We equip village crop-protection teams and buy their machines by public tender. The teams now spray from backpacks, and we want to replace these with a folding six-rotor spraying drone.

1. Carry and spray 10 litres (10 kg) of liquid per flight.
2. Take off at no more than 25 kg with full tank and battery, because our pilots' permits end there.
3. Hover for 10 minutes on one charge, starting with a full tank. The battery must be changeable in the field without tools.
4. Give a total thrust of at least 1.7 times the take-off weight, as a reserve for gusts.
5. Empty the full tank within 7 minutes, over a strip at least 3 m wide from 2 m above the crop. Spraying must stop when it is switched off.
6. Fold to within 1.2 x 1.0 x 0.55 m, with propellers and battery fitted, for the bed of a small pickup. One person must be able to unfold it with at most one small hand tool and no loose parts.
7. Fill through an opening at least 35 mm wide, with the battery in place.
8. Withstand water-based pesticides wherever the liquid runs. The electronics must withstand spray drift and wiping with a wet cloth.
9. Bear a level landing at three times the take-off weight on rough ground.
10. Follow programmed lines by satellite positioning and compass, under radio control. The pilot must see from a distance which way the machine faces.
11. Allow repair with common hand tools. Parts that wear must be of common types, since we tender for spares separately.
12. We expect to order 300 machines a year. This is a middle-priced machine: price counts in the award, but so does service life.

**Design reasoning**

**Ten minutes in the air with ten litres**

The liquid and the 25 kg limit leave 15 kg for everything else. I set a budget of 14.4 kg, of which 3.9 kg is battery. At 24.4 kg each rotor must hold 24.4 x 9.81 / 6 = 40 N in hover.

Propeller size decides the flight time. For the same thrust, ideal power rises as the diameter falls, so an 18 inch propeller would need about 28 % more than a 23 inch one and would cost over two minutes. I take the 23 inch propeller, 578 mm across. With the rotors 650 mm from the centre, neighbours are also 650 mm apart, which leaves 72 mm between discs.

I estimate 1.3 N m at 3,900 rpm in hover. Six rotors then take 3.2 kW at the shafts, or 3,550 W from the battery at 90 % efficiency. Two six-cell packs of 16 Ah in series hold 44.4 x 16 = 710 Wh. With 15 % kept back, that gives 10.2 minutes.

At full thrust I expect 80 N and 2.5 N m a rotor at 5,500 rpm. A winding of 150 rpm per volt gives 0.064 N m per ampere, so this takes 39 A. The motor's peak of 3 N m takes 47 A, within the 60 A arm plug and the 80 A controller. The propeller bolts straight to the motor's bell, so there is no gearing.

**Folding six arms around a tank**

Arms that fold downward would be simplest to pack, but the hinge is 380 mm above the ground and the motor box ends 405 mm beyond it. They would strike the ground. I fold them sideways instead, through 116 degrees, into a ring in which the motors lie 385 mm from the centre.

Folded blades of neighbouring rotors cross. Folding blades would avoid that, at the price of two more pivots per rotor to wear and balance. I keep rigid propellers and raise the three anticlockwise ones on 8 mm spacers. The ring has its own price: each parked motor bars the next arm, so the arms open in turn, with the blades set by hand.

Full thrust bends the fold joint with 80 N x 0.355 m = 28 N m. Two milled flanges, 36 mm high, meet when the arm is straight. They bear at the top edge, 18 mm from the bolt's axis, so pivot and bolt together hold 1,580 N, and the bolt's share is about 750 N. I considered a large threaded collar around the joint, but its thread would collect dust and dried pesticide. A standard M5 eye bolt that swings into a slot is cheaper to replace. Its nut runs up by hand and is tightened with a 2.5 mm key; 1.6 N m gives about 1,300 N. The nut's 9 mm nose enters a seat wider than the 7 mm slot, so the bolt can't swing out until the nut has come back more than four turns. Disc springs at the pivot give 1.1 N m of drag, which keeps a folded arm in place at rest. On the pickup bed a jolt of a third of g overcomes it, with about 1 kg acting at 0.33 m, so a captive strap must be added.

The arms are carbon tube, 30 x 1.5 mm. At the root clamp the moment is 80 N x 0.452 m = 36 N m, and the plain tube bears 40 MPa, well below the several hundred that such tube bears, even if trebled at a peg hole. Peg screws stop each tube from turning in its clamps.

The root clamps are bolted between two flat plates 36 mm apart. Each arm puts about 1 kN into each plate, compression in the upper one. Phenolic laminate would be cheaper, but it needs 3 mm against buckling and weighs about 0.2 kg more, which the 25 kg limit can't spare. I choose 2 mm carbon sheet. A bonded aluminium frame stiffens the edge of the hatch opening, and six standoffs tie it to the floor.

**Liquid below, current above**

The tank hangs between the legs, under the middle of the box, so the balance changes little as it empties. It is rotationally moulded in HDPE with a 3 mm wall, holds 10.65 litres to the roof and narrows to a flat floor with the outlet. A spout carries the 40 mm filler forward between the two front arms.

The packs could lie on top of the box, but would then block the hatch; under the tank they would catch every drip. I put them on a bent aluminium tray on the tank's roof. They slide out to the rear over a low lip once two straps and the plugs are undone.

A bought diaphragm pump feeds four nozzles of 0.4 L/min at 3 bar. They sit on a 400 mm stainless bar behind the tank, swivelled 12 and 32 degrees outward. They also lean 30 degrees aft, so 2 m below the bar their aim points lie 0.57 and 1.62 m from the middle. These alone span 3.2 m, and the 50 degree fans overlap and reach beyond them. Anti-drip valves close the line.

The legs are 18 x 2 mm carbon tube, leaning out 19 degrees. At three times the weight each carries about 190 N, which acts 84 mm outside the tank hanger. That is 16 N m, or 44 MPa. The tray's ears tie left and right hangers together, so the plastic roof needn't hold the legs against spreading.

Full thrust draws 237 A. The main leads have 300 A plugs, which also isolate the machine. I put no fuse in the flight supply, because a blown one would drop the machine; each controller limits its own current. The arm leads run inside the tubes and through the hinges. The satellite receiver and compass stand 152 mm above the top plate, away from these currents, on a mast that folds down onto the hatch once its threaded collar is raised.

**Making 300 and taking them apart**

At this volume I avoid dear tools. Plates are routed; the tray, frame and motor plates are laser-cut. Hinges and mounts are milled, and most round fittings turned, from 6061, then anodised. Even 1,800 hinge halves of each kind don't call for die casting, since their bores, slots and slits would still need machining. Tubes, propellers, stators, bearings, pump, nozzles and all electronics but the distribution board are bought.

Each arm is built complete but for its motor, with its leads drawn through, and bolted to the bottom plate with the board and leg sockets. The tank gets its necks, pump, tray and hangers. The left legs go into their hangers, the box slides onto them, and the right legs are pushed up through theirs. Side walls and top plate are set in polyurethane, which a knife parts again for repair; motors and propellers follow. For service, four screws and three plugs free a motor from its box and six open the hatch.

**Against the list**

1. Payload: the tank's volume is met, 10.65 litres to the roof. Within the 25 kg limit, 10 litres is missed, as the next point shows.
2. Take-off mass: missed. The budget gives 24.4 kg, but adding up the pieces gives an estimated 25.6 kg. Until weight comes out, the tank may take only about 9 litres under this permit. About 1 kg must go, for 24.6 kg and 10.1 minutes on paper. It has to be worked out on the motor mounts, hinges, root clamps and tank, if they can spare it. A finished machine must then be weighed.
3. Hover: 10.2 minutes at 24.4 kg, but about 9.5 at 25.6 kg, so missed with a full tank unless mass is saved; to be tested. Even 10.1 minutes leaves only 1 % for my estimates of torque and efficiency, so these must be measured first. Battery change without tools: met.
4. Thrust: 480 N / 251 N = 1.9 on paper, at the heavier mass; to be tested.
5. Spraying: 10 / 1.6 = 6.3 minutes, met. The strip is wider than 3 m on paper; downwash will alter it, so to be tested. So is the stop, which rests on the anti-drip valves.
6. Folded size: met, about 1.08 x 0.90 x 0.47 m with the mast down, but the strap that keeps the arms folded on the road must still be added. One key, no loose parts: met, though the arms must open in order.
7. Filling: met, 40 mm, with the arms open.
8. Pesticide and drift: to be tested, with tank, seals and polyurethane hoses soaked in the teams' products. The hatch has its own seal, but drift could still enter at the slots of the side walls. I therefore seal the box with polyurethane along its walls, at the root clamps and their slits, and round the leads through its plates. A foam stopper closes each stub tube round its leads against drift from the arm tubes. The barometer can't read the height in a tight box, so a membrane vent covers a 5 mm hole in the floor. The motor boxes and motors keep open vents for cooling, so the plugs in the motor boxes have watertight sleeves. The three battery plugs hang in the open and still need covers.
9. Landing: the legs hold on paper, even at 88 MPa if rough ground loads only two. A stone under a skid's end bends the skid; that has to be worked out, and the whole gear needs a drop test.
10. Guidance is fitted, and red clamps and hinges on the two front arms mark the nose; visibility is to be tested, as are the line flown and the compass at full current. There is no stop button; the radio disarms the motors.
11. Repair: met with hex keys and small spanners for most parts, the motors' bearings among them. The lower ones go in without adhesive, which would take heat and a press to undo, since a shoulder and the motor plate already hold them; whether their outer rings then creep has to be tested. Bearings, propellers, nozzles and plugs are common types.
12. Price: not costed; quotes and machining times are needed. Service life: not shown; the hours of bearings and hinges and the charges of the packs have to be tested.

The model that follows still has the heavy parts. They hold up its release, since the brief asks for both the 25 kg and the 10 minutes.

design.py (build123d, millimetres) builds the pieces and their assembly, and ends with product, the parts list, where each made piece names the folder of its shop programs. Its other words: bodies: what moves as one, the first standing still; joins: how the copies of a body hold; joints: a tree, each at 0 in the pose drawn; stops: copies that meet at the end of a range; cables: drawn only; order: each copy with the way it comes from, and how far; show: about six seconds of the product at work; carries: the load of its use; yearly: how many are made in a year; spec: the ratings, loads, sizes and flows of such a product; drives: what moves each axis; tools: tool points with their payload; balances: it walks, flies, swims or balances. Part 1 of 3:

FILE: design.py
"""Folding six-rotor crop sprayer with a 10 litre tank. The nose is at -x; the arms stand folded."""
import functools
import math

from build123d import *


# ---------------------------------------------------------------- sizes
UP, DOWN, FORE, AFT, PORT, STARBOARD = (0, 0, 1), (0, 0, -1), (-1, 0, 0), (1, 0, 0), (0, -1, 0), (0, 1, 0)
BOTTOM_UP = (Align.CENTER, Align.CENTER, Align.MIN)
PITCH = {2.5: 0.45, 3: 0.5, 4: 0.7, 5: 0.8}
CLEAR = {2.5: 2.7, 3: 3.2, 4: 4.5, 5: 5.5}
LEAD_IN, SLIT, SLIT_SAW = 0.5, 1.2, 32
CARBON = "carbon fibre"

# Centre box
ARMS = [30 + 60 * k for k in range(6)]
RED = (2, 3)
SIDES = [60 * k for k in range(6)]
Z_BELLY, CLAMP_H = 359, 36
PLATE = 2  # in carbon; phenolic laminate is softer and would need 3 against buckling at full thrust
Z_FLOOR = Z_BELLY + PLATE
Z_ARM, Z_CEILING = Z_FLOOR + CLAMP_H / 2, Z_FLOOR + CLAMP_H
Z_TOP = Z_CEILING + PLATE
BOX_ARM, BOX_SIDE, BOX_CORNER = 190, 176, 3
HATCH_ARM, HATCH_SIDE, HATCH_GAP, HATCH_CORNER = 111, 104, 1, 8
HATCH_SCREW_R, STANDOFF_R, STANDOFF_D, TAB_W, TAB_T = 98, 110, 6, 10, 3.04
STANDOFF_L = CLAMP_H - TAB_T
FRAME_EDGES, SEAL_EDGES, SEAL_T = (-3.5, 5), (-3, 0.9), 1.5  # inside and outside the hatch's outline
HATCH_REBATE, HATCH_REBATE_DEPTH = 3.5, 1  # squeezes the seal by a third
WALL_R, WALL_T, WALL_L, WALL_PLAY = 172.3, 1.5, 144, 0.2
WALL_TAB, WALL_TAB_AT, WALL_SLOT = 16, 50, (19.4, 1.8)
AERIAL_AT, AERIAL_D, AERIAL_NOTCH, AERIAL_HOLE = (103.5, -40), 1.4, 3.4, 3
HARNESS_AT, HARNESS_HOLE = (-85, 0), 16
BREATHER_AT, BREATHER_HOLE, BREATHER = (0, -75), 5, (12, 12, 0.3)  # lets the barometer read the height in the sealed box

# Root clamp; x = 0 is its outer face
TUBE, TUBE_WALL, TUBE_BORE, SLEEVE_D = 30, 1.5, 30.05, 35.5
CLAMP_L, CLAMP_W, CLAMP_COLLAR, CLAMP_STOP = 47, 46, 8, 2
CLAMP_SCREWS = [(x, y) for x in (-4.5, -23.5, -42.5) for y in (-18.5, 18.5)]
CLAMP_PINCH, PINCH_SEAT, SPOT_FACE, KEY_HOLE = [(-14, -18.5), (-33, -18.5)], 6, 6.5, 4
CLAMP_WINDOW, CLAMP_WINDOW_X, CLAMP_SLIT_Y = (31, 26, 5), -23.5, -13
ROOT_PEG, ROOT_PEG_X, ROOT_PEG_HOLE = 3, -33, 3.1  # in the side, where the tube bends least
CLAMP_FLUTE, CLAMP_FLUTE_Y = (1.6, 0.8), 19.5
BLIND_THREAD, BLIND_DRILL = 8, 10.5

# Fold hinge; x = 0 is the plane in which the flanges meet
HINGE_R, PIVOT_Y, FOLD = 295, 22, 116
FLANGE_T, FLANGE_H, FLANGE_TIP, HINGE_L, WIRE_WAY = 9, 36, -30, 45, 24
KNUCKLE_R, KNUCKLE_FILLET, KNUCKLE_ROOM, EAR_GAP, KNUCKLE_H = 5.5, 2.5, 8, 22, 19.95
EAR_POCKET, SEAM_DEPTH = 7, 0.4
PIVOT_WASHER = (10, 5.3, 1)
PIVOT_SPRING = (10, 4.2, 1.3)  # 900 N: 330 close the ears, and the rest gives 1.1 N m of drag, which keeps an arm folded
PIVOT_D, PIVOT_L, PIVOT_PLAY, PIVOT_HEAD, PIVOT_THREAD, DOWEL_PRESS = 5, 35, 0.04, (9, 4), 8, 0.03
LUG_L, LUG_Y, LUG_H, LUG_SCREW, SLIT_END, SLIT_ROOT = 10, 24.5, 12, 21, 30, 14
PEG, PEG_X, PEG_SEAT = 2.5, 27, 17.6
SWING_AT, SWING_L, EYE_D, EYE_T, SWING_SLOT = (-4.5, -24), 20, 12, 6, 6.2  # DIN 444 eye bolt M5
INNER_SLOT = (SWING_AT[1] + EYE_D / 2 + 0.2, SWING_AT[1] + EYE_D / 2 + 0.2, SWING_SLOT)  # its root at the joint and at the back, and its width
OUTER_SLOT = (SWING_AT[1] + 4.5, SWING_AT[1] + 2.5, 7)  # clears the eye at the joint and the shank at the back
THUMB_D, THUMB_L, THUMB_SLACK, THUMB_THREAD, THUMB_RELIEF, TOMMY_D, TOMMY_Z = 12, 11.5, 5, 5, 5.3, 3, 8.5
NOSE_D, NOSE_L, NOSE_SEAT = 9, 3.5, 9.2  # the nut's nose is wider than the slot, so the bolt stays in until the nut is four turns off
THUMB_AT = FLANGE_T - SWING_AT[0] + THUMB_SLACK
STUB_START = BOX_ARM - CLAMP_L + CLAMP_STOP
STUB_L = HINGE_R - FLANGE_T - STUB_START
STOPPER_D, STOPPER_L, STOPPER_X = TUBE - 2 * TUBE_WALL + 0.5, 12, STUB_START + 20 - HINGE_R  # beyond the root peg
ARM_LEADS = [(-4, 4.4), (0, 1.8), (4, 4.4)]  # height and diameter

# Motor mount; the origin is where the rotor's axis crosses the tube's
ARM_L = 355
MOUNT_L, MOUNT_W, MOUNT_H, MOUNT_CORNER = 100, 48, 30, 3
MOUNT_SLEEVE, MOUNT_SLEEVE_L = (36, 2 * PEG_SEAT, 10), 38
MOUNT_SCREWS = [(x, y) for x in (-45, 45) for y in (-19, 19)]
MOUNT_ROOM, MOUNT_POST, MOUNT_PANEL = (94, 41), 10, (80, 1)
MOUNT_PINCH, MOUNT_PEG_X, MOUNT_SLIT_END = [(-82, LUG_SCREW), (-70, LUG_SCREW)], -69, -68
ARM_TUBE_L = ARM_L - MOUNT_L / 2 - FLANGE_T - 0.5
COVER_T, COVER_VENTS, COVER_VENT = 1.9, (-42, 32, 39), (22, 3.5)
ESC, ESC_X, ESC_PAD = (58, 34, 16), -2, 1
PHASE_PLUG, PHASE_PLUG_X, Z_ESC_TOP = (6, 24), -4, ESC_PAD + ESC[2] - MOUNT_H / 2  # single poles, which pass the motor's vent
PHASE_LANES = [(-16, 18.4), (-9.5, 15.7), (-3, 13)]  # y of each plug, and of its lead's slack

# Motor; z = 0 is its foot
MOTOR_PLATE_T, LASER_CLEAR = 3.04, 3.4
Z_MOTOR = MOUNT_H / 2 + MOTOR_PLATE_T
MOTOR_PCD, VENTS, VENT_R, VENT_D, MOTOR_PILOT = 36, 10, 29.5, 9, 16
BEARING = (10, 22, 6)  # 6900
TOWER_D, TOWER_H, BASE_H = 28, 23, 5.5
PRELOAD_SPRING = (21.5, 17, 1)  # under the upper bearing, whose outer ring floats; the lower one takes the thrust
Z_PRELOAD = TOWER_H - BEARING[2] - PRELOAD_SPRING[2]
STATOR_D, STATOR_Z, STATOR_H, SLOTS, POLES = 74, 8.5, 12, 24, 28
RING_D, RING_BORE, RING_Z, RIBS, RIB_PITCH, RIB_GROOVE = 83, 79.6, 6, 6, 2.2, (1.1, 0.5)
BELL_TOP, SEAT_Z, SEAT_D, BELL_BORE, PRESS = 29, 31.5, 32, 10.5, 0.04
SHAFT_THREAD, SHAFT_DRILL = 8.5, 11.5
BELL_VENTS, BELL_VENT_R, BELL_VENT_Z, BELL_SPOKE = 12, 35.8, 24, 2.5
TRIM_PCD, TRIM_HOLES, TRIM_D = 66, 4, 2
BEARING_SEAT = (BEARING[1] + 0.02) / 2  # H7, without adhesive; a shoulder and the motor plate hold the lower one
BASE_FOOT = [(24, 0), (37, 4)]
BASE_TOWER = [(TOWER_D / 2 - 0.5, TOWER_H), (TOWER_D / 2, TOWER_H - 0.5), (TOWER_D / 2, STATOR_Z), (15.5, STATOR_Z), (15.5, BASE_H), (37, BASE_H)]
BASE_BORE = [(BEARING_SEAT + 0.4, TOWER_H), (BEARING_SEAT, TOWER_H - 0.4), (BEARING_SEAT, Z_PRELOAD), (9.75, Z_PRELOAD),
             (9.75, BEARING[2]), (BEARING_SEAT, BEARING[2]), (BEARING_SEAT, 0.4), (BEARING_SEAT + 0.4, 0)]
SPIGOT_R, SPIGOT_Z, BELL_INSIDE, SHAFT_HEAD = RING_BORE / 2 - 0.03, STATOR_Z + STATOR_H, 38.2, (13, 30)
BELL_RIM = [(SPIGOT_R - 0.3, SPIGOT_Z), (SPIGOT_R, SPIGOT_Z + 0.3), (SPIGOT_R, TOWER_H), (RING_D / 2, TOWER_H)]
BELL_CROWN = [(SEAT_D / 2, SEAT_Z), (SEAT_D / 2, BELL_TOP), (37.5, BELL_TOP), (RING_D / 2, 24.5)]
BELL_RECESSES = [(6.75, BELL_INSIDE, 25), (15, 36.5, 27.5)]  # from radius, to radius, ceiling

# Carbon propeller, 23 x 8 inches; z = 0 is the middle of its hub. At full speed its root bears 115 MPa, a fifth of its strength.
HUB_D, HUB_T, PROP_PCD, PILOT_D, PROP_PLATE_T = 37, 6, 21, 6, 2
PROP_LIFT = 8  # the anticlockwise propellers stand higher, as rigid blades can't bend past each other when folded
BLADE_ANGLES = [7, 64, 135, 177, 45, 126]
BLADE_EDGE, BLADE_CAMBER, BLADE_SECTIONS = 0.9, 0.035, 24
BLADE = [  # radius, leading edge y and z, trailing edge y and z, thickness
    (0, 17, 0, -17, 0, 5.2), (14, 16.5, 0, -16.5, 0, 5.2), (27, 15.5, 3, -15.5, -0.5, 5.2), (40, 16, 9.5, -18.5, -1.5, 5), (55, 17, 14.5, -23.5, -2, 4.6),
    (80, 18, 16, -32, -2, 4.2), (110, 19, 15, -37, 0, 4), (150, 18, 12.5, -36, 1.5, 3.6), (190, 16.5, 10.5, -32, 2.5, 3.1), (230, 15, 9, -26, 3.5, 2.6),
    (258, 13, 8, -20.5, 4.5, 2.2), (275, 11, 7.5, -16.5, 5, 1.8), (284, 8, 7, -14, 5.3, 1.5), (289, 2, 6.6, -11, 5.5, 1.2)]

# Landing gear; a leg's own z runs up along it
LEG_D, LEG_WALL, LEG_BORE, LEG_X, LEG_Y, LEAN = 18, 2, 18.05, 56, 132, 19
SOCKET_D, SOCKET_L, SOCKET_FLANGE, SOCKET_FLANGE_T, SOCKET_STOP, SOCKET_BOLT = 24, 46, 44, 11, 10, 36
SOCKET_SCREWS = [(x, y) for x in (-14.5, 14.5) for y in (-8, 8)]
TEE_W, TEE_NECK, TEE_SHOULDER, TEE_H, TEE_STOP, TEE_BOLT = 24, 23, 14, 44, 11, 34
SKID_L, FOAM_D, FOAM_L = 480, 36, 172
LEG_SPAN = (Z_BELLY - FOAM_D / 2) / math.cos(math.radians(LEAN))
LEG_L = LEG_SPAN - SOCKET_STOP - TEE_STOP

# Tank: 10.65 litres to the roof
TANK_TOP, TANK_RIM, TANK_SUMP, TANK_WALL = 254, 173, 88, 3
TANK_PLAN = [(-152, 24, 15), (-134, 42, 9), (-134, 70, 9), (-153, 90, 16), (-153, 160, 34), (-88, 160, 16), (-70, 146, 9), (62, 146, 9), (80, 160, 16), (143, 160, 34), (143, 100, 12), (168, 75, 25)]
TANK_EDGE, TANK_CHINE = 14, 9
FUNNEL_TOP, FUNNEL_FOOT, FUNNEL_CORNER, FUNNEL_Z = (-130, 139, 142), (-88, 135, 52), 30, TANK_RIM + 6  # front, rear and half width
FILLER_X, FILLER_D, FILLER_H, FILLER_PITCH, SPOUT_W, SPOUT_EDGE = -273, 54, 10, 3, 68, 6
SPOUT_KEEL = [(-320, 238), (-178, 213), (-156, TANK_RIM)]
OUTLET_D, OUTLET_H, OUTLET_PITCH = 32, 13, 2
CAP_D, CAP_H, CAP_TOP, CAP_EDGE, GASKET_T, CAP_VENT = 63, 13, 2.5, 2, 1.6, 5
OUTLET_CAP_D, OUTLET_CAP_FLOOR, OUTLET_CAP_SKIRT, PORT_D, PORT_PITCH, PORT_L = 40, 9, 11, 13.157, 1.337, 8  # G1/4 port
NUTSERT_D, NUTSERT_HEAD, NUTSERT_THREAD = 7, 1.5, (-5, -14)
Z_DECK, TRAY_T = TANK_TOP + NUTSERT_HEAD, 1.52
Z_TRAY = Z_DECK + TRAY_T
HANGER_Y, HANGER_T, HANGER_D, HANGER_TONGUE, HANGER_LUG, HANGER_PINCH = 120, 12, 30, (16, 6), (12, 25), 19.5
Z_HANGER = Z_TRAY + HANGER_T / 2
HANGER_LEG_Y = LEG_Y + (Z_BELLY - Z_HANGER) * math.tan(math.radians(LEAN))
LEVEL_AT, LEVEL_D, LEVEL_PROBE, GROMMET_LIP = (70, 0), 16, 12, 2

# Battery, pump and spray bar
BATTERY, BATTERY_X, PACK_EDGE = (190, 64, 76), 15, 4
BATTERY_PAD, PAD_X = (12, 120, 4), (-72, -8, 38, 103)
X_PACK, Z_BATTERY = BATTERY_X + BATTERY[0] / 2, Z_TRAY + BATTERY_PAD[2]
Z_PACK, PACK_LEAD_Y, MAIN_LEAD = Z_BATTERY + 45, 48, 8.5  # 6 AWG
LINK_X, Z_LINK = X_PACK + 32, Z_PACK - 25
TRAY_ROOM, TRAY_SCREWS = (BATTERY[0] + 2, 2 * BATTERY[1] + 2), [(x, y) for x in (-LEG_X, LEG_X) for y in (-55, 55)]
TRAY_EAR, LIP_W, FRONT_LIP, REAR_LIP = 20, 120, 20, 8.5  # the packs are lifted 3 over the rear lip
STRAP_X, STRAP_W, STRAP_T = (-26, 86), 20, 2
ANCHOR_W, ANCHOR_H, ANCHOR_WINDOW = 32, 14, (STRAP_W + 2, 7, TRAY_T + STRAP_T + 0.5)  # window: wide, into the floor, high
TRAY_SLOTS, TRAY_SLOT = [(x, y) for x in (7, 23) for y in (-30, 30)], (48, 10)
PUMP_X, PUMP_AXIS, PUMP_FEET, PUMP_PORTS, PUMP_PORT_TOP = -113, 28, (-42, 96), (-20, -2), 62
BAR_X, BAR_Z, BAR_D, BAR_WALL, BAR_L = 182, 208, 12, 1, 400
SPRAY_TILT = 30  # aft, so that the fans miss the skids
NOZZLES, NOZZLE_HOLE, CLIP_Y, CLIP_W, CLIP_RISE = (-180, -75, 75, 180), 4, 55, 12, 17
INNER_SPLAY, OUTER_SPLAY, FAN_TWIST = 12, 32, 10
TANK_TAIL = TANK_PLAN[-1][0]
CLIP_REACH = BAR_X - TANK_TAIL - NUTSERT_HEAD
TOP_NUTSERTS = [(x, y) for x in (-LEG_X, LEG_X) for y in (-HANGER_Y, HANGER_Y)] + TRAY_SCREWS + [(PUMP_X, y) for y in PUMP_FEET]

# Antenna mast; z = 0 is the top plate
MAST_X, MAST_LEAD_X, MAST_LEAD_HOLE = -143, -123, 11
FOOT_T, FOOT_SCREWS, FOOT_ARM, FOOT_HUB = 2.5, [(x, y) for x in (-10, 10) for y in (-10, 10)], 8, 17
POST_D, POST_H, MAST_PIVOT, MAST_PIN, FORK_GAP, TONGUE_R = 10, 13.5, 10, 3, 4, 4
POST_PLAY = 0.04
KNUCKLE_Z, KNUCKLE_TOP, COLLAR_D, COLLAR_TOP, COLLAR_LIFT = 16, 33, 14, 23, 13.5
TONGUE_T, KNUCKLE_BEVEL = FORK_GAP - 0.1, 1
ROD_D, ROD_BORE, ROD_Z, ANTENNA_Z, MAST_FOLD = 6, 6.1, 20, 152, 80
SEAT_PROFILE = [(ROD_BORE / 2, -12), (4.1, -12), (4.5, -11.6), (4.5, -2), (15, -2), (15, 0), (0, 0), (0, -3), (ROD_BORE / 2, -3)]
ANTENNA = [(0, 0.93), (2.5, 1), (6.5, 0.95), (11, 0.79), (15, 0.54), (17.3, 0.27), (18, 0.06)]  # height, share of the full outline

# Distribution board and avionics
BOARD, BOARD_CORNER, BOARD_X, BOARD_SPACER = (76, 84, 1.6), 3, 66, 8
BOARD_SCREWS = [(x, y) for x in (-33, 33) for y in (-37, 37)]
XT60_X, XT60_Y, XT60_PITCH, XT60_PIN = (-18, 0, 18), 34, 7.2, 2.7
XT60_LEG_AT, XT60_LEG_SLOT = (6.75, 6), (1.7, 0.6)
MAINS_PADS, MAINS_HOLE, MAINS_WINDOW = [(0, -9), (0, 9)], 6.5, (22, 14, 3)
PUMP_PLUG_AT, REGULATOR_PLUG_AT = (-30, 13), (-30, -13)
Z_BOARD = Z_FLOOR + BOARD_SPACER
CONTROLLER, REGULATOR, RECEIVER, FOAM_TAPE = (44, 60, 16), (28, 40, 12), (26, 36, 10), 3
REGULATOR_AT, RECEIVER_AT = (-58, -30), (-58, 30)


# ---------------------------------------------------------------- features that several pieces share
def polar(r, angle):
    return r * math.cos(math.radians(angle)), r * math.sin(math.radians(angle))


def turned(spot, angle):
    c, s = polar(1, angle)
    return spot[0] * c - spot[1] * s, spot[0] * s + spot[1] * c


def circle_of(pcd, count, start=45):
    return [polar(pcd / 2, start + 360 * k / count) for k in range(count)]


def level(spots, z):
    return [(x, y, z) for x, y in spots]


def drill(spots, way, d, depth):
    with Locations(*[Plane(origin=spot, z_dir=way) for spot in spots]):
        Cylinder(d / 2, depth, align=BOTTOM_UP, mode=Mode.SUBTRACT)


def tap(spots, way, d, depth=BLIND_THREAD, drilled=BLIND_DRILL):
    drill(spots, way, d, depth)
    drill(spots, way, d - PITCH[d], drilled)


def lead_in(spots, way, d, size=LEAD_IN):
    with Locations(*[Plane(origin=spot, z_dir=way) for spot in spots]):
        Cone(d / 2 + size, d / 2 - size, 2 * size, align=BOTTOM_UP, mode=Mode.SUBTRACT)


def post(spot, way, d, length):
    with Locations(Plane(origin=spot, z_dir=way)):
        Cylinder(d / 2, length, align=BOTTOM_UP)


def saw_slit(x0, x1, root):
    """A slit at z = 0 whose root lies at y = root and runs out with the saw's radius."""
    with BuildSketch() as cut:
        with Locations(((x0 + x1) / 2, root + math.copysign(SLIT_SAW / 2, root))):
            SlotCenterToCenter(abs(x1 - x0), SLIT_SAW)
    extrude(cut.sketch, SLIT / 2, both=True, mode=Mode.SUBTRACT)


def spin(profile):
    """Revolves (radius, z) corners about z."""
    with BuildSketch(Plane.XZ) as section:
        with BuildLine():
            Polyline(*profile, close=True)
        make_face()
    revolve(section.sketch, Axis.Z)


def corners_near(sketch, spot, reach):
    return [v for v in sketch.vertices() if math.dist((v.X, v.Y), spot) < reach]


def tube(d, wall, length, holes=(), way=UP, bevel=0):
    """A tube along x with cross holes (x, diameter, through both walls)."""
    with BuildPart() as piece:
        with BuildSketch(Plane.YZ):
            Circle(d / 2)
            Circle(d / 2 - wall, mode=Mode.SUBTRACT)
        extrude(amount=length)
        if bevel:
            chamfer(piece.edges().filter_by(GeomType.CIRCLE).group_by(SortBy.RADIUS)[-1], bevel)
        for x, hole, through in holes:
            drill([Vector(x, 0, 0) - Vector(way) * d], way, hole, 2 * d if through else d)
    return piece.part


def ring(d, bore, height, z=0):
    with BuildPart() as piece:
        with BuildSketch(Plane.XY.offset(z)):
            Circle(d / 2)
            Circle(bore / 2, mode=Mode.SUBTRACT)
        extrude(amount=height)
    return piece.part


def block(size, corner=2):
    with BuildPart() as piece:
        with BuildSketch():
            RectangleRounded(size[0], size[1], corner)
        extrude(amount=size[2])
    return piece.part


# ---------------------------------------------------------------- centre box
CLAMP_HOLES = [turned((BOX_ARM + x, y), a) for a in ARMS for x, y in CLAMP_SCREWS]
KEY_HOLES = [turned((BOX_ARM + x, y), a) for a in ARMS for x, y in CLAMP_PINCH]  # the pinch screws can be tightened with the box shut; the clamps cover these holes
STANDOFFS = [polar(STANDOFF_R, a) for a in SIDES]
HATCH_HOLES = [polar(HATCH_SCREW_R, a) for a in SIDES]
LEGS = [(x, side) for side in (-1, 1) for x in (-LEG_X, LEG_X)]
SOCKET_HOLES = [(x + dx, side * LEG_Y + dy) for x, side in LEGS for dx, dy in SOCKET_SCREWS]
BOARD_HOLES = [(BOARD_X + x, y) for x, y in BOARD_SCREWS]
FOOT_HOLES = [(MAST_X + x, y) for x, y in FOOT_SCREWS]


def clipped_hexagon(arm, side, corner):
    with BuildSketch(mode=Mode.PRIVATE) as outline:
        RegularPolygon(arm, 6, major_radius=False)
        RegularPolygon(side, 6, major_radius=False, rotation=30, mode=Mode.INTERSECT)
        fillet(outline.vertices(), corner)
    return outline.sketch


def hatch_outline(beyond=0):
    return clipped_hexagon(HATCH_ARM + beyond, HATCH_SIDE + beyond, HATCH_CORNER + beyond)


def box_plate():
    with BuildSketch(mode=Mode.PRIVATE) as outline:
        add(clipped_hexagon(BOX_ARM, BOX_SIDE, BOX_CORNER))
        with PolarLocations(WALL_R, 6):
            with Locations((0, -WALL_TAB_AT), (0, WALL_TAB_AT)):
                SlotOverall(*WALL_SLOT, rotation=90, mode=Mode.SUBTRACT)
        with Locations(*CLAMP_HOLES, *STANDOFFS):
            Circle(CLEAR[3] / 2, mode=Mode.SUBTRACT)
    return outline.sketch


def make_top_plate():
    with BuildPart() as piece:
        with BuildSketch():
            add(box_plate())
            add(hatch_outline(HATCH_GAP), mode=Mode.SUBTRACT)
        extrude(amount=PLATE)
        drill(level(FOOT_HOLES, 0), UP, CLEAR[3], PLATE)
        drill([(MAST_LEAD_X, 0, 0)], UP, MAST_LEAD_HOLE, PLATE)
    return piece.part


def make_bottom_plate():
    with BuildPart() as piece:
        with BuildSketch():
            add(box_plate())
            with Locations(*[(BOARD_X + x, y) for x, y in MAINS_PADS]):
                RectangleRounded(*MAINS_WINDOW, mode=Mode.SUBTRACT)
        extrude(amount=PLATE)
        drill(level(SOCKET_HOLES + BOARD_HOLES, 0), UP, CLEAR[3], PLATE)
        drill(level(KEY_HOLES, 0), UP, KEY_HOLE, PLATE)
        drill([(*HARNESS_AT, 0)], UP, HARNESS_HOLE, PLATE)
        drill([(*BREATHER_AT, 0)], UP, BREATHER_HOLE, PLATE)
    return piece.part


def make_hatch():
    """z = 0 is its outer face. Inside the rebate for the seal it lands on the frame's six tabs."""
    with BuildPart() as piece:
        with BuildSketch():
            add(hatch_outline())
            with Locations((HATCH_SIDE + HATCH_GAP / 2, -AERIAL_AT[1])):
                Circle(AERIAL_NOTCH / 2, mode=Mode.SUBTRACT)
        extrude(amount=PLATE - HATCH_REBATE_DEPTH)
        extrude(hatch_outline(-HATCH_REBATE), PLATE, dir=UP)
        drill(level(HATCH_HOLES, 0), UP, CLEAR[3], PLATE)
    return piece.part


def make_side_wall():
    height = CLAMP_H - WALL_PLAY
    with BuildPart() as piece:
        with BuildSketch() as outline:
            Rectangle(WALL_L, height)
            with Locations((-WALL_TAB_AT, 0), (WALL_TAB_AT, 0)):
                Rectangle(WALL_TAB, height + 2 * (PLATE - WALL_PLAY))
            fillet([v for v in outline.vertices() if abs(v.X) < WALL_L / 2 - 1 and abs(v.Y) < CLAMP_H / 2], 0.9)
        extrude(amount=WALL_T)
    return piece.part


def make_standoff():
    with BuildPart() as piece:
        Cylinder(STANDOFF_D / 2, STANDOFF_L, align=BOTTOM_UP)
        chamfer(piece.edges().filter_by(GeomType.CIRCLE), 0.3)
        tap([(0, 0, 0)], UP, 3)
        tap([(0, 0, STANDOFF_L)], DOWN, 3)
    return piece.part


def make_hatch_frame():
    """Bonded under the top plate all round: the floor of the hatch's gap, and a rim that stiffens the opening."""
    with BuildPart() as piece:
        with BuildSketch():
            add(hatch_outline(FRAME_EDGES[1]))
            add(hatch_outline(FRAME_EDGES[0]), mode=Mode.SUBTRACT)
            with PolarLocations((STANDOFF_R + HATCH_SCREW_R) / 2, len(SIDES)):
                SlotCenterToCenter(STANDOFF_R - HATCH_SCREW_R, TAB_W)
        extrude(amount=TAB_T)
        drill(level(STANDOFFS, 0), UP, LASER_CLEAR, TAB_T)
        drill(level(HATCH_HOLES, 0), UP, 3, TAB_T)
        drill([(*AERIAL_AT, 0)], UP, AERIAL_HOLE, TAB_T)
    return piece.part


def make_hatch_seal():
    """Closed-cell foam; squeezed, it also closes round the aerial."""
    with BuildPart() as piece:
        with BuildSketch():
            add(hatch_outline(SEAL_EDGES[1]))
            add(hatch_outline(SEAL_EDGES[0]), mode=Mode.SUBTRACT)
        extrude(amount=SEAL_T)
        drill([(*AERIAL_AT, 0)], UP, AERIAL_D + 0.1, SEAL_T)
    return piece.part


def make_root_clamp():
    top = CLAMP_H / 2
    with BuildPart() as piece:
        Box(CLAMP_L, CLAMP_W, CLAMP_H, align=(Align.MAX, Align.CENTER, Align.CENTER))
        chamfer(piece.edges().filter_by(Axis.Z), 1)
        post((0, 0, 0), AFT, SLEEVE_D, CLAMP_COLLAR)
        drill([(CLAMP_COLLAR, 0, 0)], FORE, TUBE_BORE, CLAMP_COLLAR + CLAMP_L - CLAMP_STOP)
        drill([(0, 0, 0)], FORE, TUBE - 2 * TUBE_WALL, CLAMP_L)
        lead_in([(CLAMP_COLLAR, 0, 0)], FORE, TUBE_BORE)
        with BuildSketch():
            with Locations((CLAMP_WINDOW_X, 0)):
                RectangleRounded(*CLAMP_WINDOW)
        extrude(amount=top, both=True, mode=Mode.SUBTRACT)
        tap(level(CLAMP_SCREWS, top), DOWN, 3)
        tap(level(CLAMP_SCREWS, -top), UP, 3)
        drill(level(CLAMP_PINCH, -top), UP, SPOT_FACE, top - PINCH_SEAT)
        drill(level(CLAMP_PINCH, 0), DOWN, CLEAR[3], top)
        drill(level(CLAMP_PINCH, 0), UP, 3, top)
        drill([(ROOT_PEG_X, 0, 0)], STARBOARD, ROOT_PEG, CLAMP_W)
        with Locations((0, -CLAMP_FLUTE_Y, 0), (0, CLAMP_FLUTE_Y, 0)):
            Box(CLAMP_FLUTE[1], CLAMP_FLUTE[0], CLAMP_H, align=(Align.MAX, Align.CENTER, Align.CENTER), mode=Mode.SUBTRACT)
        saw_slit(-CLAMP_L, CLAMP_COLLAR, CLAMP_SLIT_Y)
    return piece.part


# ---------------------------------------------------------------- arms
def make_stub_tube():
    with BuildPart() as piece:
        add(tube(TUBE, TUBE_WALL, STUB_L, [(STUB_L + FLANGE_T - PEG_X, CLEAR[PEG], False)], DOWN, LEAD_IN))
        drill([(BOX_ARM + ROOT_PEG_X - STUB_START, 0, 0)], STARBOARD, ROOT_PEG_HOLE, TUBE)
    return piece.part


def make_lead_stopper():
    """Closed-cell foam, threaded onto the leads before their plug is soldered on; pressed into the stub tube, it closes round them."""
    with BuildPart() as piece:
        post((0, 0, 0), AFT, STOPPER_D, STOPPER_L)
        for z, d in ARM_LEADS:
            drill([(0, 0, z)], AFT, d + 0.1, STOPPER_L)
    return piece.part


ARM_PEGS = (PEG_X - FLANGE_T, ARM_L + MOUNT_PEG_X - FLANGE_T)


def make_arm_tube():
    return tube(TUBE, TUBE_WALL, ARM_TUBE_L, [(x, CLEAR[PEG], False) for x in ARM_PEGS], UP, LEAD_IN)


def flange_outline(out, knuckle=True):
    """A flange seen from above, on the side `out` (1 or -1) of the joint. Its bevel is the stop of the folded arm."""
    heel = PIVOT_Y + FLANGE_T * math.tan(math.radians(90 - FOLD / 2))
    with BuildSketch(mode=Mode.PRIVATE) as outline:
        with BuildLine():
            Polyline((0, PIVOT_Y), (0, FLANGE_TIP), (out * FLANGE_T, FLANGE_TIP), (out * FLANGE_T, heel), close=True)
        make_face()
        if knuckle:
            with Locations((0, PIVOT_Y)):
                Circle(KNUCKLE_R)
            fillet([v for v in corners_near(outline, (0, PIVOT_Y), KNUCKLE_R + 0.1) if v.X * out > -0.1], KNUCKLE_FILLET)
    return outline.sketch


def hinge_sleeve(out, lugs, peg):
    """The slit sleeve of a hinge half, with a pinch lug on each side in `lugs` and a peg screw on top (1) or below (-1)."""
    mouth, way = (out * HINGE_L, 0, 0), (-out, 0, 0)
    post(mouth, way, SLEEVE_D, HINGE_L - FLANGE_T)
    with BuildSketch(Plane.YZ.offset(out * (HINGE_L - LUG_L / 2))) as band:
        Circle(SLEEVE_D / 2)
        for side in lugs:
            with Locations((side * LUG_Y / 2, 0)):
                Rectangle(LUG_Y, LUG_H)
        fillet([v for v in band.vertices() if abs(v.X) < LUG_Y - 1 and abs(v.Y) > 1], KNUCKLE_FILLET)
    extrude(band.sketch, LUG_L / 2, both=True)
    with BuildSketch(Plane.YZ.offset(out * (HINGE_L - LUG_L - SLIT / 2))) as seam:
        Circle(SLEEVE_D / 2 + 1)
        Circle(SLEEVE_D / 2 - SEAM_DEPTH, mode=Mode.SUBTRACT)
    extrude(seam.sketch, SLIT / 2, both=True, mode=Mode.SUBTRACT)
    drill([mouth], way, TUBE_BORE, HINGE_L - FLANGE_T)
    drill([mouth], way, WIRE_WAY, HINGE_L)
    lead_in([mouth], way, TUBE_BORE)
    lead_in([(0, 0, 0)], (out, 0, 0), WIRE_WAY, 1)
    for side in lugs:
        screw = (out * (HINGE_L - LUG_L / 2), side * LUG_SCREW, 0)
        drill([screw], UP, CLEAR[3], LUG_H)
        drill([screw], DOWN, 3, LUG_H)
        saw_slit(out * SLIT_END, out * HINGE_L, side * SLIT_ROOT)
    drill([(out * PEG_X, 0, peg * PEG_SEAT)], (0, 0, peg), SPOT_FACE, 1)
    drill([(out * PEG_X, 0, 0)], (0, 0, peg), PEG, SLEEVE_D)


def swing_slot(out, front, back, width):
    with BuildSketch() as slot:
        with BuildLine():
            Polyline((0, front), (out * FLANGE_T, back), (out * FLANGE_T, FLANGE_TIP), (0, FLANGE_TIP), close=True)
        make_face()
    extrude(slot.sketch, width / 2, both=True, mode=Mode.SUBTRACT)


def make_inner_hinge():
    top = FLANGE_H / 2
    with BuildPart() as piece:
        extrude(flange_outline(-1), top, both=True)
        with BuildSketch(Plane.YZ.offset(-EAR_POCKET)):
            with Locations((PIVOT_Y, 0)):
                RectangleRounded(2 * KNUCKLE_ROOM, EAR_GAP, KNUCKLE_FILLET)
        extrude(amount=2 * EAR_POCKET, mode=Mode.SUBTRACT)
        swing_slot(-1, *INNER_SLOT)
        hinge_sleeve(-1, (-1,), 1)
        drill([(0, PIVOT_Y, top)], DOWN, PIVOT_D, FLANGE_H)
        drill([(*SWING_AT, top)], DOWN, PIVOT_D - DOWEL_PRESS, FLANGE_H)
        lead_in(level([(0, PIVOT_Y), SWING_AT], top), DOWN, PIVOT_D, 0.3)
    return piece.part


def make_outer_hinge():
    top = FLANGE_H / 2
    with BuildPart() as piece:
        extrude(flange_outline(1), top, both=True)
        drill([(0, PIVOT_Y, KNUCKLE_H / 2)], UP, 2 * KNUCKLE_ROOM, top)
        drill([(0, PIVOT_Y, -KNUCKLE_H / 2)], DOWN, 2 * KNUCKLE_ROOM, top)
        swing_slot(1, *OUTER_SLOT)
        drill([(0, SWING_AT[1], 0)], AFT, NOSE_SEAT, FLANGE_T)
        hinge_sleeve(1, (-1, 1), -1)
        drill([(0, PIVOT_Y, top)], DOWN, PIVOT_D, FLANGE_H)
        lead_in([(0, PIVOT_Y, KNUCKLE_H / 2)], DOWN, PIVOT_D, 0.3)
    return piece.part


PIVOT_SHOULDER, PIVOT_R = -PIVOT_L, (PIVOT_D - PIVOT_PLAY) / 2
PIVOT_TIP = PIVOT_SHOULDER - PIVOT_THREAD
PIVOT_PROFILE = [(0, PIVOT_TIP), (1.5, PIVOT_TIP), (2, PIVOT_TIP + 0.5), (2, PIVOT_SHOULDER), (PIVOT_R, PIVOT_SHOULDER), (PIVOT_R, 0),
                 (PIVOT_HEAD[0] / 2, 0), (PIVOT_HEAD[0] / 2, PIVOT_HEAD[1]), (0, PIVOT_HEAD[1])]


def make_pivot_pin():
    with BuildPart() as piece:
        spin(PIVOT_PROFILE)
        hex_socket(PIVOT_HEAD[1], 2.5, 2)
    return piece.part


def make_swing_bolt():
    with BuildPart() as piece:
        Cylinder(EYE_D / 2, EYE_T)
        post((0, 0, 0), AFT, 5, SWING_L)
        Hole(PIVOT_D / 2 + 0.05)
    return piece.part


def make_thumb_nut():
    """z = 0 is its shoulder. Run up by hand until that meets the flange, then tightened with a 2.5 mm key through a cross hole: 1.6 N m gives 1300 N, against 750 N at full thrust."""
    with BuildPart() as piece:
        Cylinder(THUMB_D / 2, THUMB_L, align=BOTTOM_UP)
        chamfer(piece.edges().filter_by(GeomType.CIRCLE), 0.4)
        post((0, 0, 0), DOWN, NOSE_D, NOSE_L)
        chamfer(piece.edges().sort_by(Axis.Z)[0], LEAD_IN)
        drill([(0, 0, THUMB_THREAD)], DOWN, 5, THUMB_THREAD + NOSE_L)
        drill([(0, 0, THUMB_THREAD)], UP, THUMB_RELIEF, THUMB_L)
        drill([(-THUMB_D, 0, TOMMY_Z)], AFT, TOMMY_D, 2 * THUMB_D)
        drill([(0, -THUMB_D, TOMMY_Z)], STARBOARD, TOMMY_D, 2 * THUMB_D)
    return piece.part


def make_motor_mount():
    top, end = MOUNT_H / 2, -MOUNT_L / 2
    mouth = (end - MOUNT_SLEEVE_L, 0, 0)
    with BuildPart() as piece:
        with BuildSketch() as frame:
            Rectangle(MOUNT_L, MOUNT_W)
            fillet(frame.vertices().group_by(Axis.X)[-1], MOUNT_CORNER)
            with Locations(*[(0, side * (MOUNT_W / 2 - MOUNT_PANEL[1] + 5)) for side in (-1, 1)]):
                SlotOverall(MOUNT_PANEL[0] + 4, 10, mode=Mode.SUBTRACT)
        extrude(amount=top, both=True)
        with BuildSketch() as room:
            Rectangle(*MOUNT_ROOM)
            chamfer(room.vertices(), MOUNT_POST)
            fillet(room.vertices(), 7)
        extrude(amount=top, both=True, mode=Mode.SUBTRACT)
        with BuildSketch(Plane.YZ.offset(end)):
            RectangleRounded(*MOUNT_SLEEVE)
            Rectangle(MOUNT_W / 2, LUG_H, align=(Align.MIN, Align.CENTER))
        extrude(amount=-MOUNT_SLEEVE_L)
        drill([mouth], AFT, TUBE_BORE, MOUNT_SLEEVE_L)
        drill([mouth], AFT, WIRE_WAY, MOUNT_SLEEVE_L + MOUNT_POST)
        lead_in([mouth], AFT, TUBE_BORE)
        tap(level(MOUNT_SCREWS, top), DOWN, 3)
        tap(level(MOUNT_SCREWS, -top), UP, 3)
        drill(level(MOUNT_PINCH, 0), UP, CLEAR[3], LUG_H)
        drill(level(MOUNT_PINCH, 0), DOWN, 3, LUG_H)
        drill([(MOUNT_PEG_X, 0, 0)], DOWN, PEG, MOUNT_H)
        saw_slit(mouth[0], MOUNT_SLIT_END, SLIT_ROOT)
    return piece.part


def make_phase_plug():
    with BuildPart() as piece:
        post((0, 0, 0), AFT, *PHASE_PLUG)
        chamfer(piece.edges().filter_by(GeomType.CIRCLE), LEAD_IN)
    return piece.part


def make_motor_plate():
    with BuildPart() as piece:
        with BuildSketch():
            RectangleRounded(MOUNT_L - 0.4, MOUNT_W, MOUNT_CORNER)
        extrude(amount=MOTOR_PLATE_T)
        drill(level(MOUNT_SCREWS, 0), UP, LASER_CLEAR, MOTOR_PLATE_T)
        drill(level(circle_of(MOTOR_PCD, 4), 0), UP, CLEAR[4], MOTOR_PLATE_T)
        drill([(0, 0, 0)], UP, MOTOR_PILOT, MOTOR_PLATE_T)
        drill([(-VENT_R, 0, 0), (VENT_R, 0, 0)], UP, VENT_D + 2, MOTOR_PLATE_T)
    return piece.part


def make_mount_cover():
    with BuildPart() as piece:
        with BuildSketch():
            RectangleRounded(MOUNT_L - 0.4, MOUNT_W, MOUNT_CORNER)
            with Locations(*[(x, 0) for x in COVER_VENTS]):
                SlotOverall(*COVER_VENT, rotation=90, mode=Mode.SUBTRACT)
        extrude(amount=COVER_T)
        drill(level(MOUNT_SCREWS, 0), UP, LASER_CLEAR, COVER_T)
    return piece.part


# ---------------------------------------------------------------- motor
def make_motor_base():
    with BuildPart() as piece:
        spin(BASE_FOOT + BASE_TOWER[::-1] + BASE_BORE)
        drill(level(circle_of(MOTOR_PCD, 4), 0), UP, 4, BASE_H)
        drill(level(circle_of(2 * VENT_R, VENTS, 0), 0), UP, VENT_D, BASE_H)
    return piece.part


@functools.cache
def make_stator_core():
    with BuildPart() as piece:
        with BuildSketch(Plane.XY.offset(STATOR_Z)):
            Circle(STATOR_D / 2)
            Circle(STATOR_D / 2 - 1.6, mode=Mode.SUBTRACT)
            with PolarLocations(STATOR_D / 2, SLOTS, 180 / SLOTS):
                Rectangle(5, 2, mode=Mode.SUBTRACT)
            with PolarLocations(28, SLOTS):
                Rectangle(16, 3.4)
            Circle(21)
            Circle(TOWER_D / 2 + 0.02, mode=Mode.SUBTRACT)
        extrude(amount=STATOR_H)
    return piece.part


def make_stator_winding():
    core = make_stator_core()
    with BuildPart() as piece:
        with BuildSketch(Plane.XZ):
            with Locations((28.25, 15.6)):
                RectangleRounded(13.5, 18.2, 1.2)
        revolve(axis=Axis.Z)
        with Locations((0, 0, STATOR_Z - 0.5)):
            with PolarLocations(28, SLOTS, 180 / SLOTS):
                Box(16, 1.2, 20, align=BOTTOM_UP, mode=Mode.SUBTRACT)
        add(core, mode=Mode.SUBTRACT)
    return piece.part


def make_magnet_ring():
    with BuildPart() as piece:
        add(ring(RING_BORE - 0.1, STATOR_D + 1, STATOR_H, STATOR_Z))
        with Locations((0, 0, STATOR_Z + 1)):
            with PolarLocations(RING_BORE / 2, POLES):
                Box(8, 1.5, STATOR_H, align=BOTTOM_UP, mode=Mode.SUBTRACT)
    return piece.part


GROOVES_Z = [RING_Z + 1.5 + RIB_PITCH * k for k in range(RIBS)]


def make_rotor_ring():
    with BuildPart() as piece:
        add(ring(RING_D, RING_BORE, TOWER_H - RING_Z, RING_Z))
        for z in GROOVES_Z:
            add(ring(RING_D + 1, RING_D - 2 * RIB_GROOVE[1], RIB_GROOVE[0], z), mode=Mode.SUBTRACT)
    return piece.part


def bell_vents():
    with BuildSketch(mode=Mode.PRIVATE) as vents:
        Circle(RING_D / 2 + 5)
        Circle(BELL_VENT_R, mode=Mode.SUBTRACT)
        with PolarLocations(RING_D / 2, BELL_VENTS):
            Rectangle(20, BELL_SPOKE, mode=Mode.SUBTRACT)
        fillet(corners_near(vents, (0, 0), BELL_VENT_R + 0.1), 2.1)
    return vents.sketch


def make_rotor_bell():
    """The finished rotor is balanced to G6.3 with putty behind its trim holes; the putty is left off"""
    with BuildPart() as piece:
        spin([(BELL_BORE / 2, TOWER_H), (BELL_INSIDE, TOWER_H), (BELL_INSIDE, SPIGOT_Z), *BELL_RIM, *BELL_CROWN[::-1], (BELL_BORE / 2, SEAT_Z)])
        drill([(0, 0, SHAFT_HEAD[1])], UP, SHAFT_HEAD[0], SEAT_Z)
        for inner, outer, ceiling in BELL_RECESSES:
            add(ring(2 * outer, 2 * inner, ceiling), mode=Mode.SUBTRACT)
        extrude(Plane.XY.offset(BELL_VENT_Z) * bell_vents(), SEAT_Z, dir=UP, mode=Mode.SUBTRACT)
        drill(level(circle_of(PROP_PCD, 4), SEAT_Z), DOWN, 3, SEAT_Z)
        drill(level(circle_of(TRIM_PCD, TRIM_HOLES), BELL_TOP), DOWN, TRIM_D, BELL_TOP - TOWER_H)
    return piece.part


def shaft_profile(lift):
    seat, fit, top = BEARING[0] / 2, (BELL_BORE + PRESS) / 2, SEAT_Z + lift + HUB_T + PROP_PLATE_T
    pilot, head = PILOT_D / 2 - 0.02, SHAFT_HEAD[0] / 2 - 0.1
    return [(0, 0.3), (seat - 0.5, 0.3), (seat, 0.8), (seat, TOWER_H + 0.3), (fit, TOWER_H + 1), (fit, SHAFT_HEAD[1]), (head, SHAFT_HEAD[1]), (head, SEAT_Z - 0.2), (pilot, SEAT_Z - 0.2),
            (pilot, top - 0.5), (pilot - 0.5, top), (0, top)]


def make_rotor_shaft(lift=0):
    with BuildPart() as piece:
        spin(shaft_profile(lift))
        tap([(0, 0, 0.3)], UP, 4, SHAFT_THREAD, SHAFT_DRILL)
    return piece.part


def make_long_rotor_shaft():
    return make_rotor_shaft(PROP_LIFT)


SPACER = (13, 10.2, TOWER_H - 2 * BEARING[2])


def make_bearing_spacer():
    return ring(*SPACER)


def blade_rows():
    """Sections at even steps from tip to tip: x, the two edges as (y, z) in falling y, thickness, and whether the first edge leads."""
    steps = [math.hypot(b[0] - a[0], 2 * (b[1] - a[1])) for a, b in zip(BLADE, BLADE[1:])]
    rates = [[(v - u) / h for u, v in zip(a, b)] for a, b, h in zip(BLADE, BLADE[1:], steps)]
    slopes = [[1, 0, 0, 0, 0, 0], *([2 * p * q / (p + q) if p * q > 0 else 0 for p, q in zip(a, b)] for a, b in zip(rates, rates[1:])), rates[-1]]
    rows = []
    for i in range(BLADE_SECTIONS + 1):
        s, k = i * sum(steps) / BLADE_SECTIONS, 0
        while k < len(steps) - 1 and s > steps[k]:
            s, k = s - steps[k], k + 1
        t, h = s / steps[k], steps[k]
        rows.append([(1 + 2 * t) * (1 - t) ** 2 * a + t * (1 - t) ** 2 * h * p + t * t * (3 - 2 * t) * b + t * t * (t - 1) * h * q
                     for a, b, p, q in zip(BLADE[k], BLADE[k + 1], slopes[k], slopes[k + 1])])
    return [(-r, (-ty, tz), (-ly, lz), t, False) for r, ly, lz, ty, tz, t in rows[:0:-1]] + [(r, (ly, lz), (ty, tz), t, True) for r, ly, lz, ty, tz, t in rows]


def blade_line(row, side, hand):
    """Points along the back (1), the face (-1) or the camber line (0) of a section."""
    x, a, b, thick, leads = row
    foil = min(max((abs(x) - BLADE[1][0]) / 40, 0), 1)
    points = []
    for s in (0, 0.06, 0.16, 0.3, 0.5, 0.7, 0.84, 0.94, 1):
        c = s if leads else 1 - s
        fullness = (1 - foil) * (1 - (2 * c - 1) ** 4) + foil * 3.2 * c ** 0.65 * (1 - c) ** 1.1
        camber = foil * BLADE_CAMBER * (a[0] - b[0]) * 4 * c * (1 - c)
        half = (BLADE_EDGE + (thick - BLADE_EDGE) * fullness) / 2
        points.append(Vector(x, hand * (a[0] + (b[0] - a[0]) * s), a[1] + (b[1] - a[1]) * s + camber + side * half))
    return points


def blade_curve(points):
    return Edge.make_spline(points, parameters=[0, 0.06, 0.16, 0.3, 0.5, 0.7, 0.84, 0.94, 1])


def blade_section(row, hand):
    back, face = blade_line(row, 1, hand), blade_line(row, -1, hand)
    return Face(Wire([blade_curve(back), Edge.make_line(back[-1], face[-1]), blade_curve(face), Edge.make_line(face[0], back[0])]))


@functools.cache
def propeller(hand):
    with BuildPart() as piece:
        loft([blade_section(row, hand) for row in blade_rows()])
        spin([(0, -HUB_T / 2), (HUB_D / 2 - 0.2, -HUB_T / 2), (HUB_D / 2, 0), (HUB_D / 2 - 0.2, HUB_T / 2), (0, HUB_T / 2)])
        drill([(0, 0, HUB_T / 2)], DOWN, PILOT_D, HUB_T)
        drill(level(circle_of(PROP_PCD, 4), HUB_T / 2), DOWN, CLEAR[3], HUB_T)
    return piece.part


def make_propeller_ccw():
    return propeller(1)


def make_propeller_cw():
    return propeller(-1)


PLATE_SPARE_HOLES = circle_of(28, 2, 0)


def make_propeller_plate():
    with BuildPart() as piece:
        Cylinder(HUB_D / 2, PROP_PLATE_T, align=BOTTOM_UP)
        chamfer(piece.edges().sort_by(Axis.Z)[-1], 1)
        drill([(0, 0, 0)], UP, PILOT_D, PROP_PLATE_T)
        drill(level(circle_of(PROP_PCD, 4) + PLATE_SPARE_HOLES, 0), UP, CLEAR[3], PROP_PLATE_T)
    return piece.part


def make_propeller_spacer():
    with BuildPart() as piece:
        add(ring(SEAT_D, PILOT_D, PROP_LIFT))
        drill(level(circle_of(PROP_PCD, 4), 0), UP, CLEAR[3], PROP_LIFT)
    return piece.part


# ---------------------------------------------------------------- landing gear
SOCKET_FACE = Plane.XY.rotated((-LEAN, 0, 0))
SOCKET_PROFILE = [(LEG_D / 2 - LEG_WALL, 9), (LEG_D / 2 - LEG_WALL, -SOCKET_STOP), (LEG_BORE / 2, -SOCKET_STOP), (LEG_BORE / 2, LEAD_IN - SOCKET_L),
                  (LEG_BORE / 2 + LEAD_IN, -SOCKET_L), (SOCKET_D / 2 - 0.5, -SOCKET_L), (SOCKET_D / 2, 0.5 - SOCKET_L), (SOCKET_D / 2, -SOCKET_FLANGE_T),
                  (SOCKET_FLANGE / 2, -SOCKET_FLANGE_T), (SOCKET_FLANGE / 2, 9)]


def make_leg_socket():
    with BuildPart() as piece:
        spin(SOCKET_PROFILE)
        split(bisect_by=SOCKET_FACE, keep=Keep.BOTTOM)
        drill([SOCKET_FACE.from_local_coords(spot) for spot in SOCKET_SCREWS], -SOCKET_FACE.z_dir, 3, 15.5)
        drill([(-SOCKET_D, 0, -SOCKET_BOLT)], AFT, CLEAR[3], 2 * SOCKET_D)
    return piece.part


LEG_HOLES = (SOCKET_BOLT - SOCKET_STOP, (Z_BELLY - Z_HANGER) / math.cos(math.radians(LEAN)) - SOCKET_STOP)


def make_leg():
    with BuildPart() as piece:
        add(tube(LEG_D, LEG_WALL, LEG_L, [(x, CLEAR[3], True) for x in LEG_HOLES], UP, LEAD_IN))
        drill([(LEG_L - TEE_BOLT + TEE_STOP, -LEG_D, 0)], STARBOARD, CLEAR[3], 2 * LEG_D)
    return piece.part


def make_tee():
    with BuildPart() as piece:
        with BuildSketch(Plane.YZ):
            Circle(TEE_W / 2)
            Rectangle(TEE_W, TEE_SHOULDER, align=(Align.CENTER, Align.MIN))
        extrude(amount=TEE_W / 2, both=True)
        post((0, 0, TEE_SHOULDER), UP, TEE_NECK, TEE_H - TEE_SHOULDER)
        drill([(-TEE_W / 2, 0, 0)], AFT, LEG_BORE, TEE_W)
        drill([(0, 0, TEE_H)], DOWN, LEG_BORE, TEE_H - TEE_STOP)
        lead_in([(-TEE_W / 2, 0, 0)], AFT, LEG_BORE)
        lead_in([(TEE_W / 2, 0, 0)], FORE, LEG_BORE)
        lead_in([(0, 0, TEE_H)], DOWN, LEG_BORE)
        drill([(0, -TEE_W, z) for z in (0, TEE_BOLT)], STARBOARD, CLEAR[3], 2 * TEE_W)
    return piece.part


def make_skid():
    return tube(LEG_D, LEG_WALL, SKID_L, [(SKID_L / 2 + x, CLEAR[3], True) for x in (-LEG_X, LEG_X)], STARBOARD, LEAD_IN)


FOAM_WALL = (FOAM_D - LEG_D) / 2 + 0.25


def make_skid_sleeve():
    return tube(FOAM_D, FOAM_WALL, FOAM_L)


HANGER_AXIS = Vector(0, math.sin(math.radians(LEAN)), -math.cos(math.radians(LEAN)))
HANGER_REACH = HANGER_LEG_Y - HANGER_Y

def make_tank_hanger():
    with BuildPart() as piece:
        with BuildSketch() as outline:
            Circle(HANGER_D / 2)
            with Locations((0, -HANGER_REACH / 2)):
                SlotCenterToCenter(HANGER_REACH, HANGER_TONGUE[0], rotation=90)
            Rectangle(*HANGER_LUG, align=(Align.CENTER, Align.MIN))
            fillet([v for v in corners_near(outline, (0, 0), HANGER_D / 2 + 0.1) if abs(v.Y) > 1], 3.3)
        extrude(amount=HANGER_T / 2, both=True)
        with Locations((0, -HANGER_D / 2 - 2, HANGER_TONGUE[1] - HANGER_T / 2)):
            Box(HANGER_D, HANGER_REACH, HANGER_T, align=(Align.CENTER, Align.MAX, Align.MIN), mode=Mode.SUBTRACT)
        drill([HANGER_AXIS * -HANGER_T], HANGER_AXIS, LEG_BORE, 2 * HANGER_T)
        drill([(0, -HANGER_REACH, -HANGER_T / 2)], UP, CLEAR[5], HANGER_T)
        drill([(-HANGER_D, 0, 0)], AFT, CLEAR[3], 2 * HANGER_D)
        drill([(0, HANGER_PINCH, 0)], AFT, CLEAR[3], HANGER_D)
        drill([(0, HANGER_PINCH, 0)], FORE, 3, HANGER_D)
        Box(SLIT, HANGER_D, HANGER_T, align=(Align.CENTER, Align.MIN, Align.CENTER), mode=Mode.SUBTRACT)
    return piece.part


# ---------------------------------------------------------------- tank and spray line
@functools.cache
def tank_body(inset=0):
    """The tank as the mould forms it, or with `inset` the room inside its wall."""
    corners = TANK_PLAN + [(x, -y, r) for x, y, r in TANK_PLAN[::-1]]
    with BuildPart() as vessel:
        with BuildSketch(Plane.XY.offset(TANK_RIM + inset)) as plan:
            with BuildLine():
                Polyline(*[c[:2] for c in corners[::-1]], close=True)
            make_face()
            for x, y, r in corners:
                fillet(corners_near(plan, (x, y), 0.01), r)
            if inset:
                offset(amount=-inset)
        extrude(amount=TANK_TOP - TANK_RIM - 2 * inset, dir=UP)
        fillet(vessel.edges().group_by(Axis.Z)[-1], TANK_EDGE - inset)
        fillet(vessel.edges().group_by(Axis.Z)[0], TANK_CHINE - inset)
    with BuildPart() as funnel:
        slopes = [abs(a - b) / (FUNNEL_Z - TANK_SUMP) for a, b in zip(FUNNEL_TOP, FUNNEL_FOOT)]
        for sides, z in ((FUNNEL_FOOT, TANK_SUMP), (FUNNEL_TOP, FUNNEL_Z)):
            front, rear, half = [abs(side) - inset * (math.hypot(1, slope) - slope) for side, slope in zip(sides, slopes)]
            with BuildSketch(Plane.XY.offset(z + inset)):
                with Locations(((rear - front) / 2, 0)):
                    RectangleRounded(front + rear, 2 * half, FUNNEL_CORNER - inset / 2)
        loft(ruled=True)
        fillet(funnel.edges().group_by(Axis.Z)[0], TANK_CHINE - inset)
    with BuildPart() as spout:
        with BuildSketch(Plane.XY.offset(TANK_TOP - inset)):
            SlotCenterPoint((FILLER_X / 2, 0), (FILLER_X, 0), SPOUT_W - 2 * inset)
        extrude(amount=TANK_RIM - TANK_TOP + 2 * inset)
        with BuildSketch(Plane.XZ) as keel:
            with BuildLine():
                Polyline(*SPOUT_KEEL, (SPOUT_KEEL[-1][0] + 11, TANK_RIM - 18), (SPOUT_KEEL[0][0], TANK_RIM - 18), close=True)
            make_face()
            fillet(corners_near(keel, SPOUT_KEEL[1], 0.01), 15)
            if inset:
                offset(amount=inset)
        extrude(amount=SPOUT_W, both=True, mode=Mode.SUBTRACT)
        fillet([e for e in spout.edges().filter_by(Axis.Y) if abs(e.center().Z - TANK_RIM - inset) < 0.01], 12 - inset)
        top = spout.faces().sort_by(Axis.Z)[-1].edges()
        under = [e for f in spout.faces() if f.normal_at().Z < -0.1 for e in f.edges() if not (e.geom_type == GeomType.LINE and abs((e % 0.5).Y) > 0.99)]
        fillet([*top, *under], SPOUT_EDGE - inset)
    with BuildPart() as whole:
        add(vessel.part)
        add(spout.part)
        add(funnel.part)
    return whole.part


FILLER_HOLE, OUTLET_HOLE, FILLER_SEAT, OUTLET_SEAT = 40, 18, 45, 24
REAR_NUTSERTS = [(TANK_TAIL, y, BAR_Z + CLIP_RISE) for y in (-CLIP_Y, CLIP_Y)]


def make_tank():
    outside, room = tank_body(), tank_body(TANK_WALL)
    with BuildPart() as piece:
        add(outside)
        add(room, mode=Mode.SUBTRACT)
        drill([(FILLER_X, 0, TANK_TOP)], DOWN, FILLER_SEAT, 2 * TANK_WALL)
        drill([(0, 0, TANK_SUMP)], UP, OUTLET_SEAT, 2 * TANK_WALL)
        drill([(*LEVEL_AT, TANK_SUMP)], UP, LEVEL_D, 2 * TANK_WALL)
        drill(level(TOP_NUTSERTS, TANK_TOP), DOWN, NUTSERT_D, 2 * TANK_WALL)
        drill(REAR_NUTSERTS, FORE, NUTSERT_D, 2 * TANK_WALL)
    return piece.part


def neck_profile(d, height, bore, seat):
    """A threaded neck that is spin-welded to the tank at z = 0; its pilot centres it in the wall."""
    pilot = seat / 2 - 0.1
    return [(bore / 2, height), (d / 2 - 1, height), (d / 2, height - 1), (d / 2, 0), (pilot, 0), (pilot, -TANK_WALL), (bore / 2, -TANK_WALL)]


FILLER_NECK, OUTLET_NECK = neck_profile(FILLER_D, FILLER_H, FILLER_HOLE, FILLER_SEAT), neck_profile(OUTLET_D, OUTLET_H, OUTLET_HOLE, OUTLET_SEAT)


def make_filler_neck():
    with BuildPart() as piece:
        spin(FILLER_NECK)
    return piece.part


def make_outlet_neck():
    with BuildPart() as piece:
        spin(OUTLET_NECK)
    return piece.part


def make_filler_cap():
    """z = 0 is the face that presses the gasket."""
    with BuildPart() as piece:
        with Locations((0, 0, CAP_TOP - CAP_H)):
            Cylinder(CAP_D / 2, CAP_H, align=BOTTOM_UP)
        fillet(piece.edges().sort_by(Axis.Z)[-1], CAP_EDGE)
        drill([(0, 0, 0)], DOWN, FILLER_D, CAP_H)
        drill([(0, 0, 0)], UP, CAP_VENT, CAP_TOP)
        lead_in([(0, 0, CAP_TOP - CAP_H)], UP, FILLER_D)
    return piece.part


def make_vent_valve():
    """Lets air in as the tank drains, and no liquid out."""
    stem = CAP_VENT / 2 + 0.15
    with BuildPart() as piece:
        spin([(1.25, CAP_TOP), (stem, CAP_TOP), (stem, 0), (4.5, 0), (4.5, -1), (2.2, -1), (2.2, -4), (0.9, -9), (0.3, -9), (1.25, -4)])
    return piece.part


FILLER_GASKET, OUTLET_GASKET, GASKET_SHEET = (FILLER_D + 0.2, FILLER_HOLE), (OUTLET_D - 2.6, OUTLET_HOLE + 4), 2  # squeezed to GASKET_T


def make_filler_gasket():
    return ring(*FILLER_GASKET, GASKET_SHEET)


def make_outlet_gasket():
    return ring(*OUTLET_GASKET, GASKET_SHEET)


def make_outlet_cap():
    """z = 0 is the face that presses the gasket."""
    with BuildPart() as piece:
        with Locations((0, 0, -OUTLET_CAP_FLOOR)):
            Cylinder(OUTLET_CAP_D / 2, OUTLET_CAP_FLOOR + OUTLET_CAP_SKIRT, align=BOTTOM_UP)
        chamfer(piece.edges().filter_by(GeomType.CIRCLE), 0.4)
        drill([(0, 0, 0)], UP, OUTLET_D, OUTLET_CAP_SKIRT)
        drill([(0, 0, 0)], DOWN, PORT_D, OUTLET_CAP_FLOOR)
    return piece.part


def make_strainer():
    with BuildPart() as piece:
        body = OUTLET_HOLE / 2 - 0.3
        spin([(7, 0), (body + 1.9, 0), (body + 1.9, GASKET_T), (body, GASKET_T), (body, 34), (0, 34), (0, 32), (7, 32)])
        with Locations((0, 0, 17)):
            with PolarLocations(8, 6):
                Box(6, 4, 24, mode=Mode.SUBTRACT)
    return piece.part


SUCTION, PRESSURE, ELBOW_DROP, ELBOW_MOUTH, HOSE_GRIP, PUSH_FIT = (12, 8), (8, 5), 10, 24, 12, 0.08
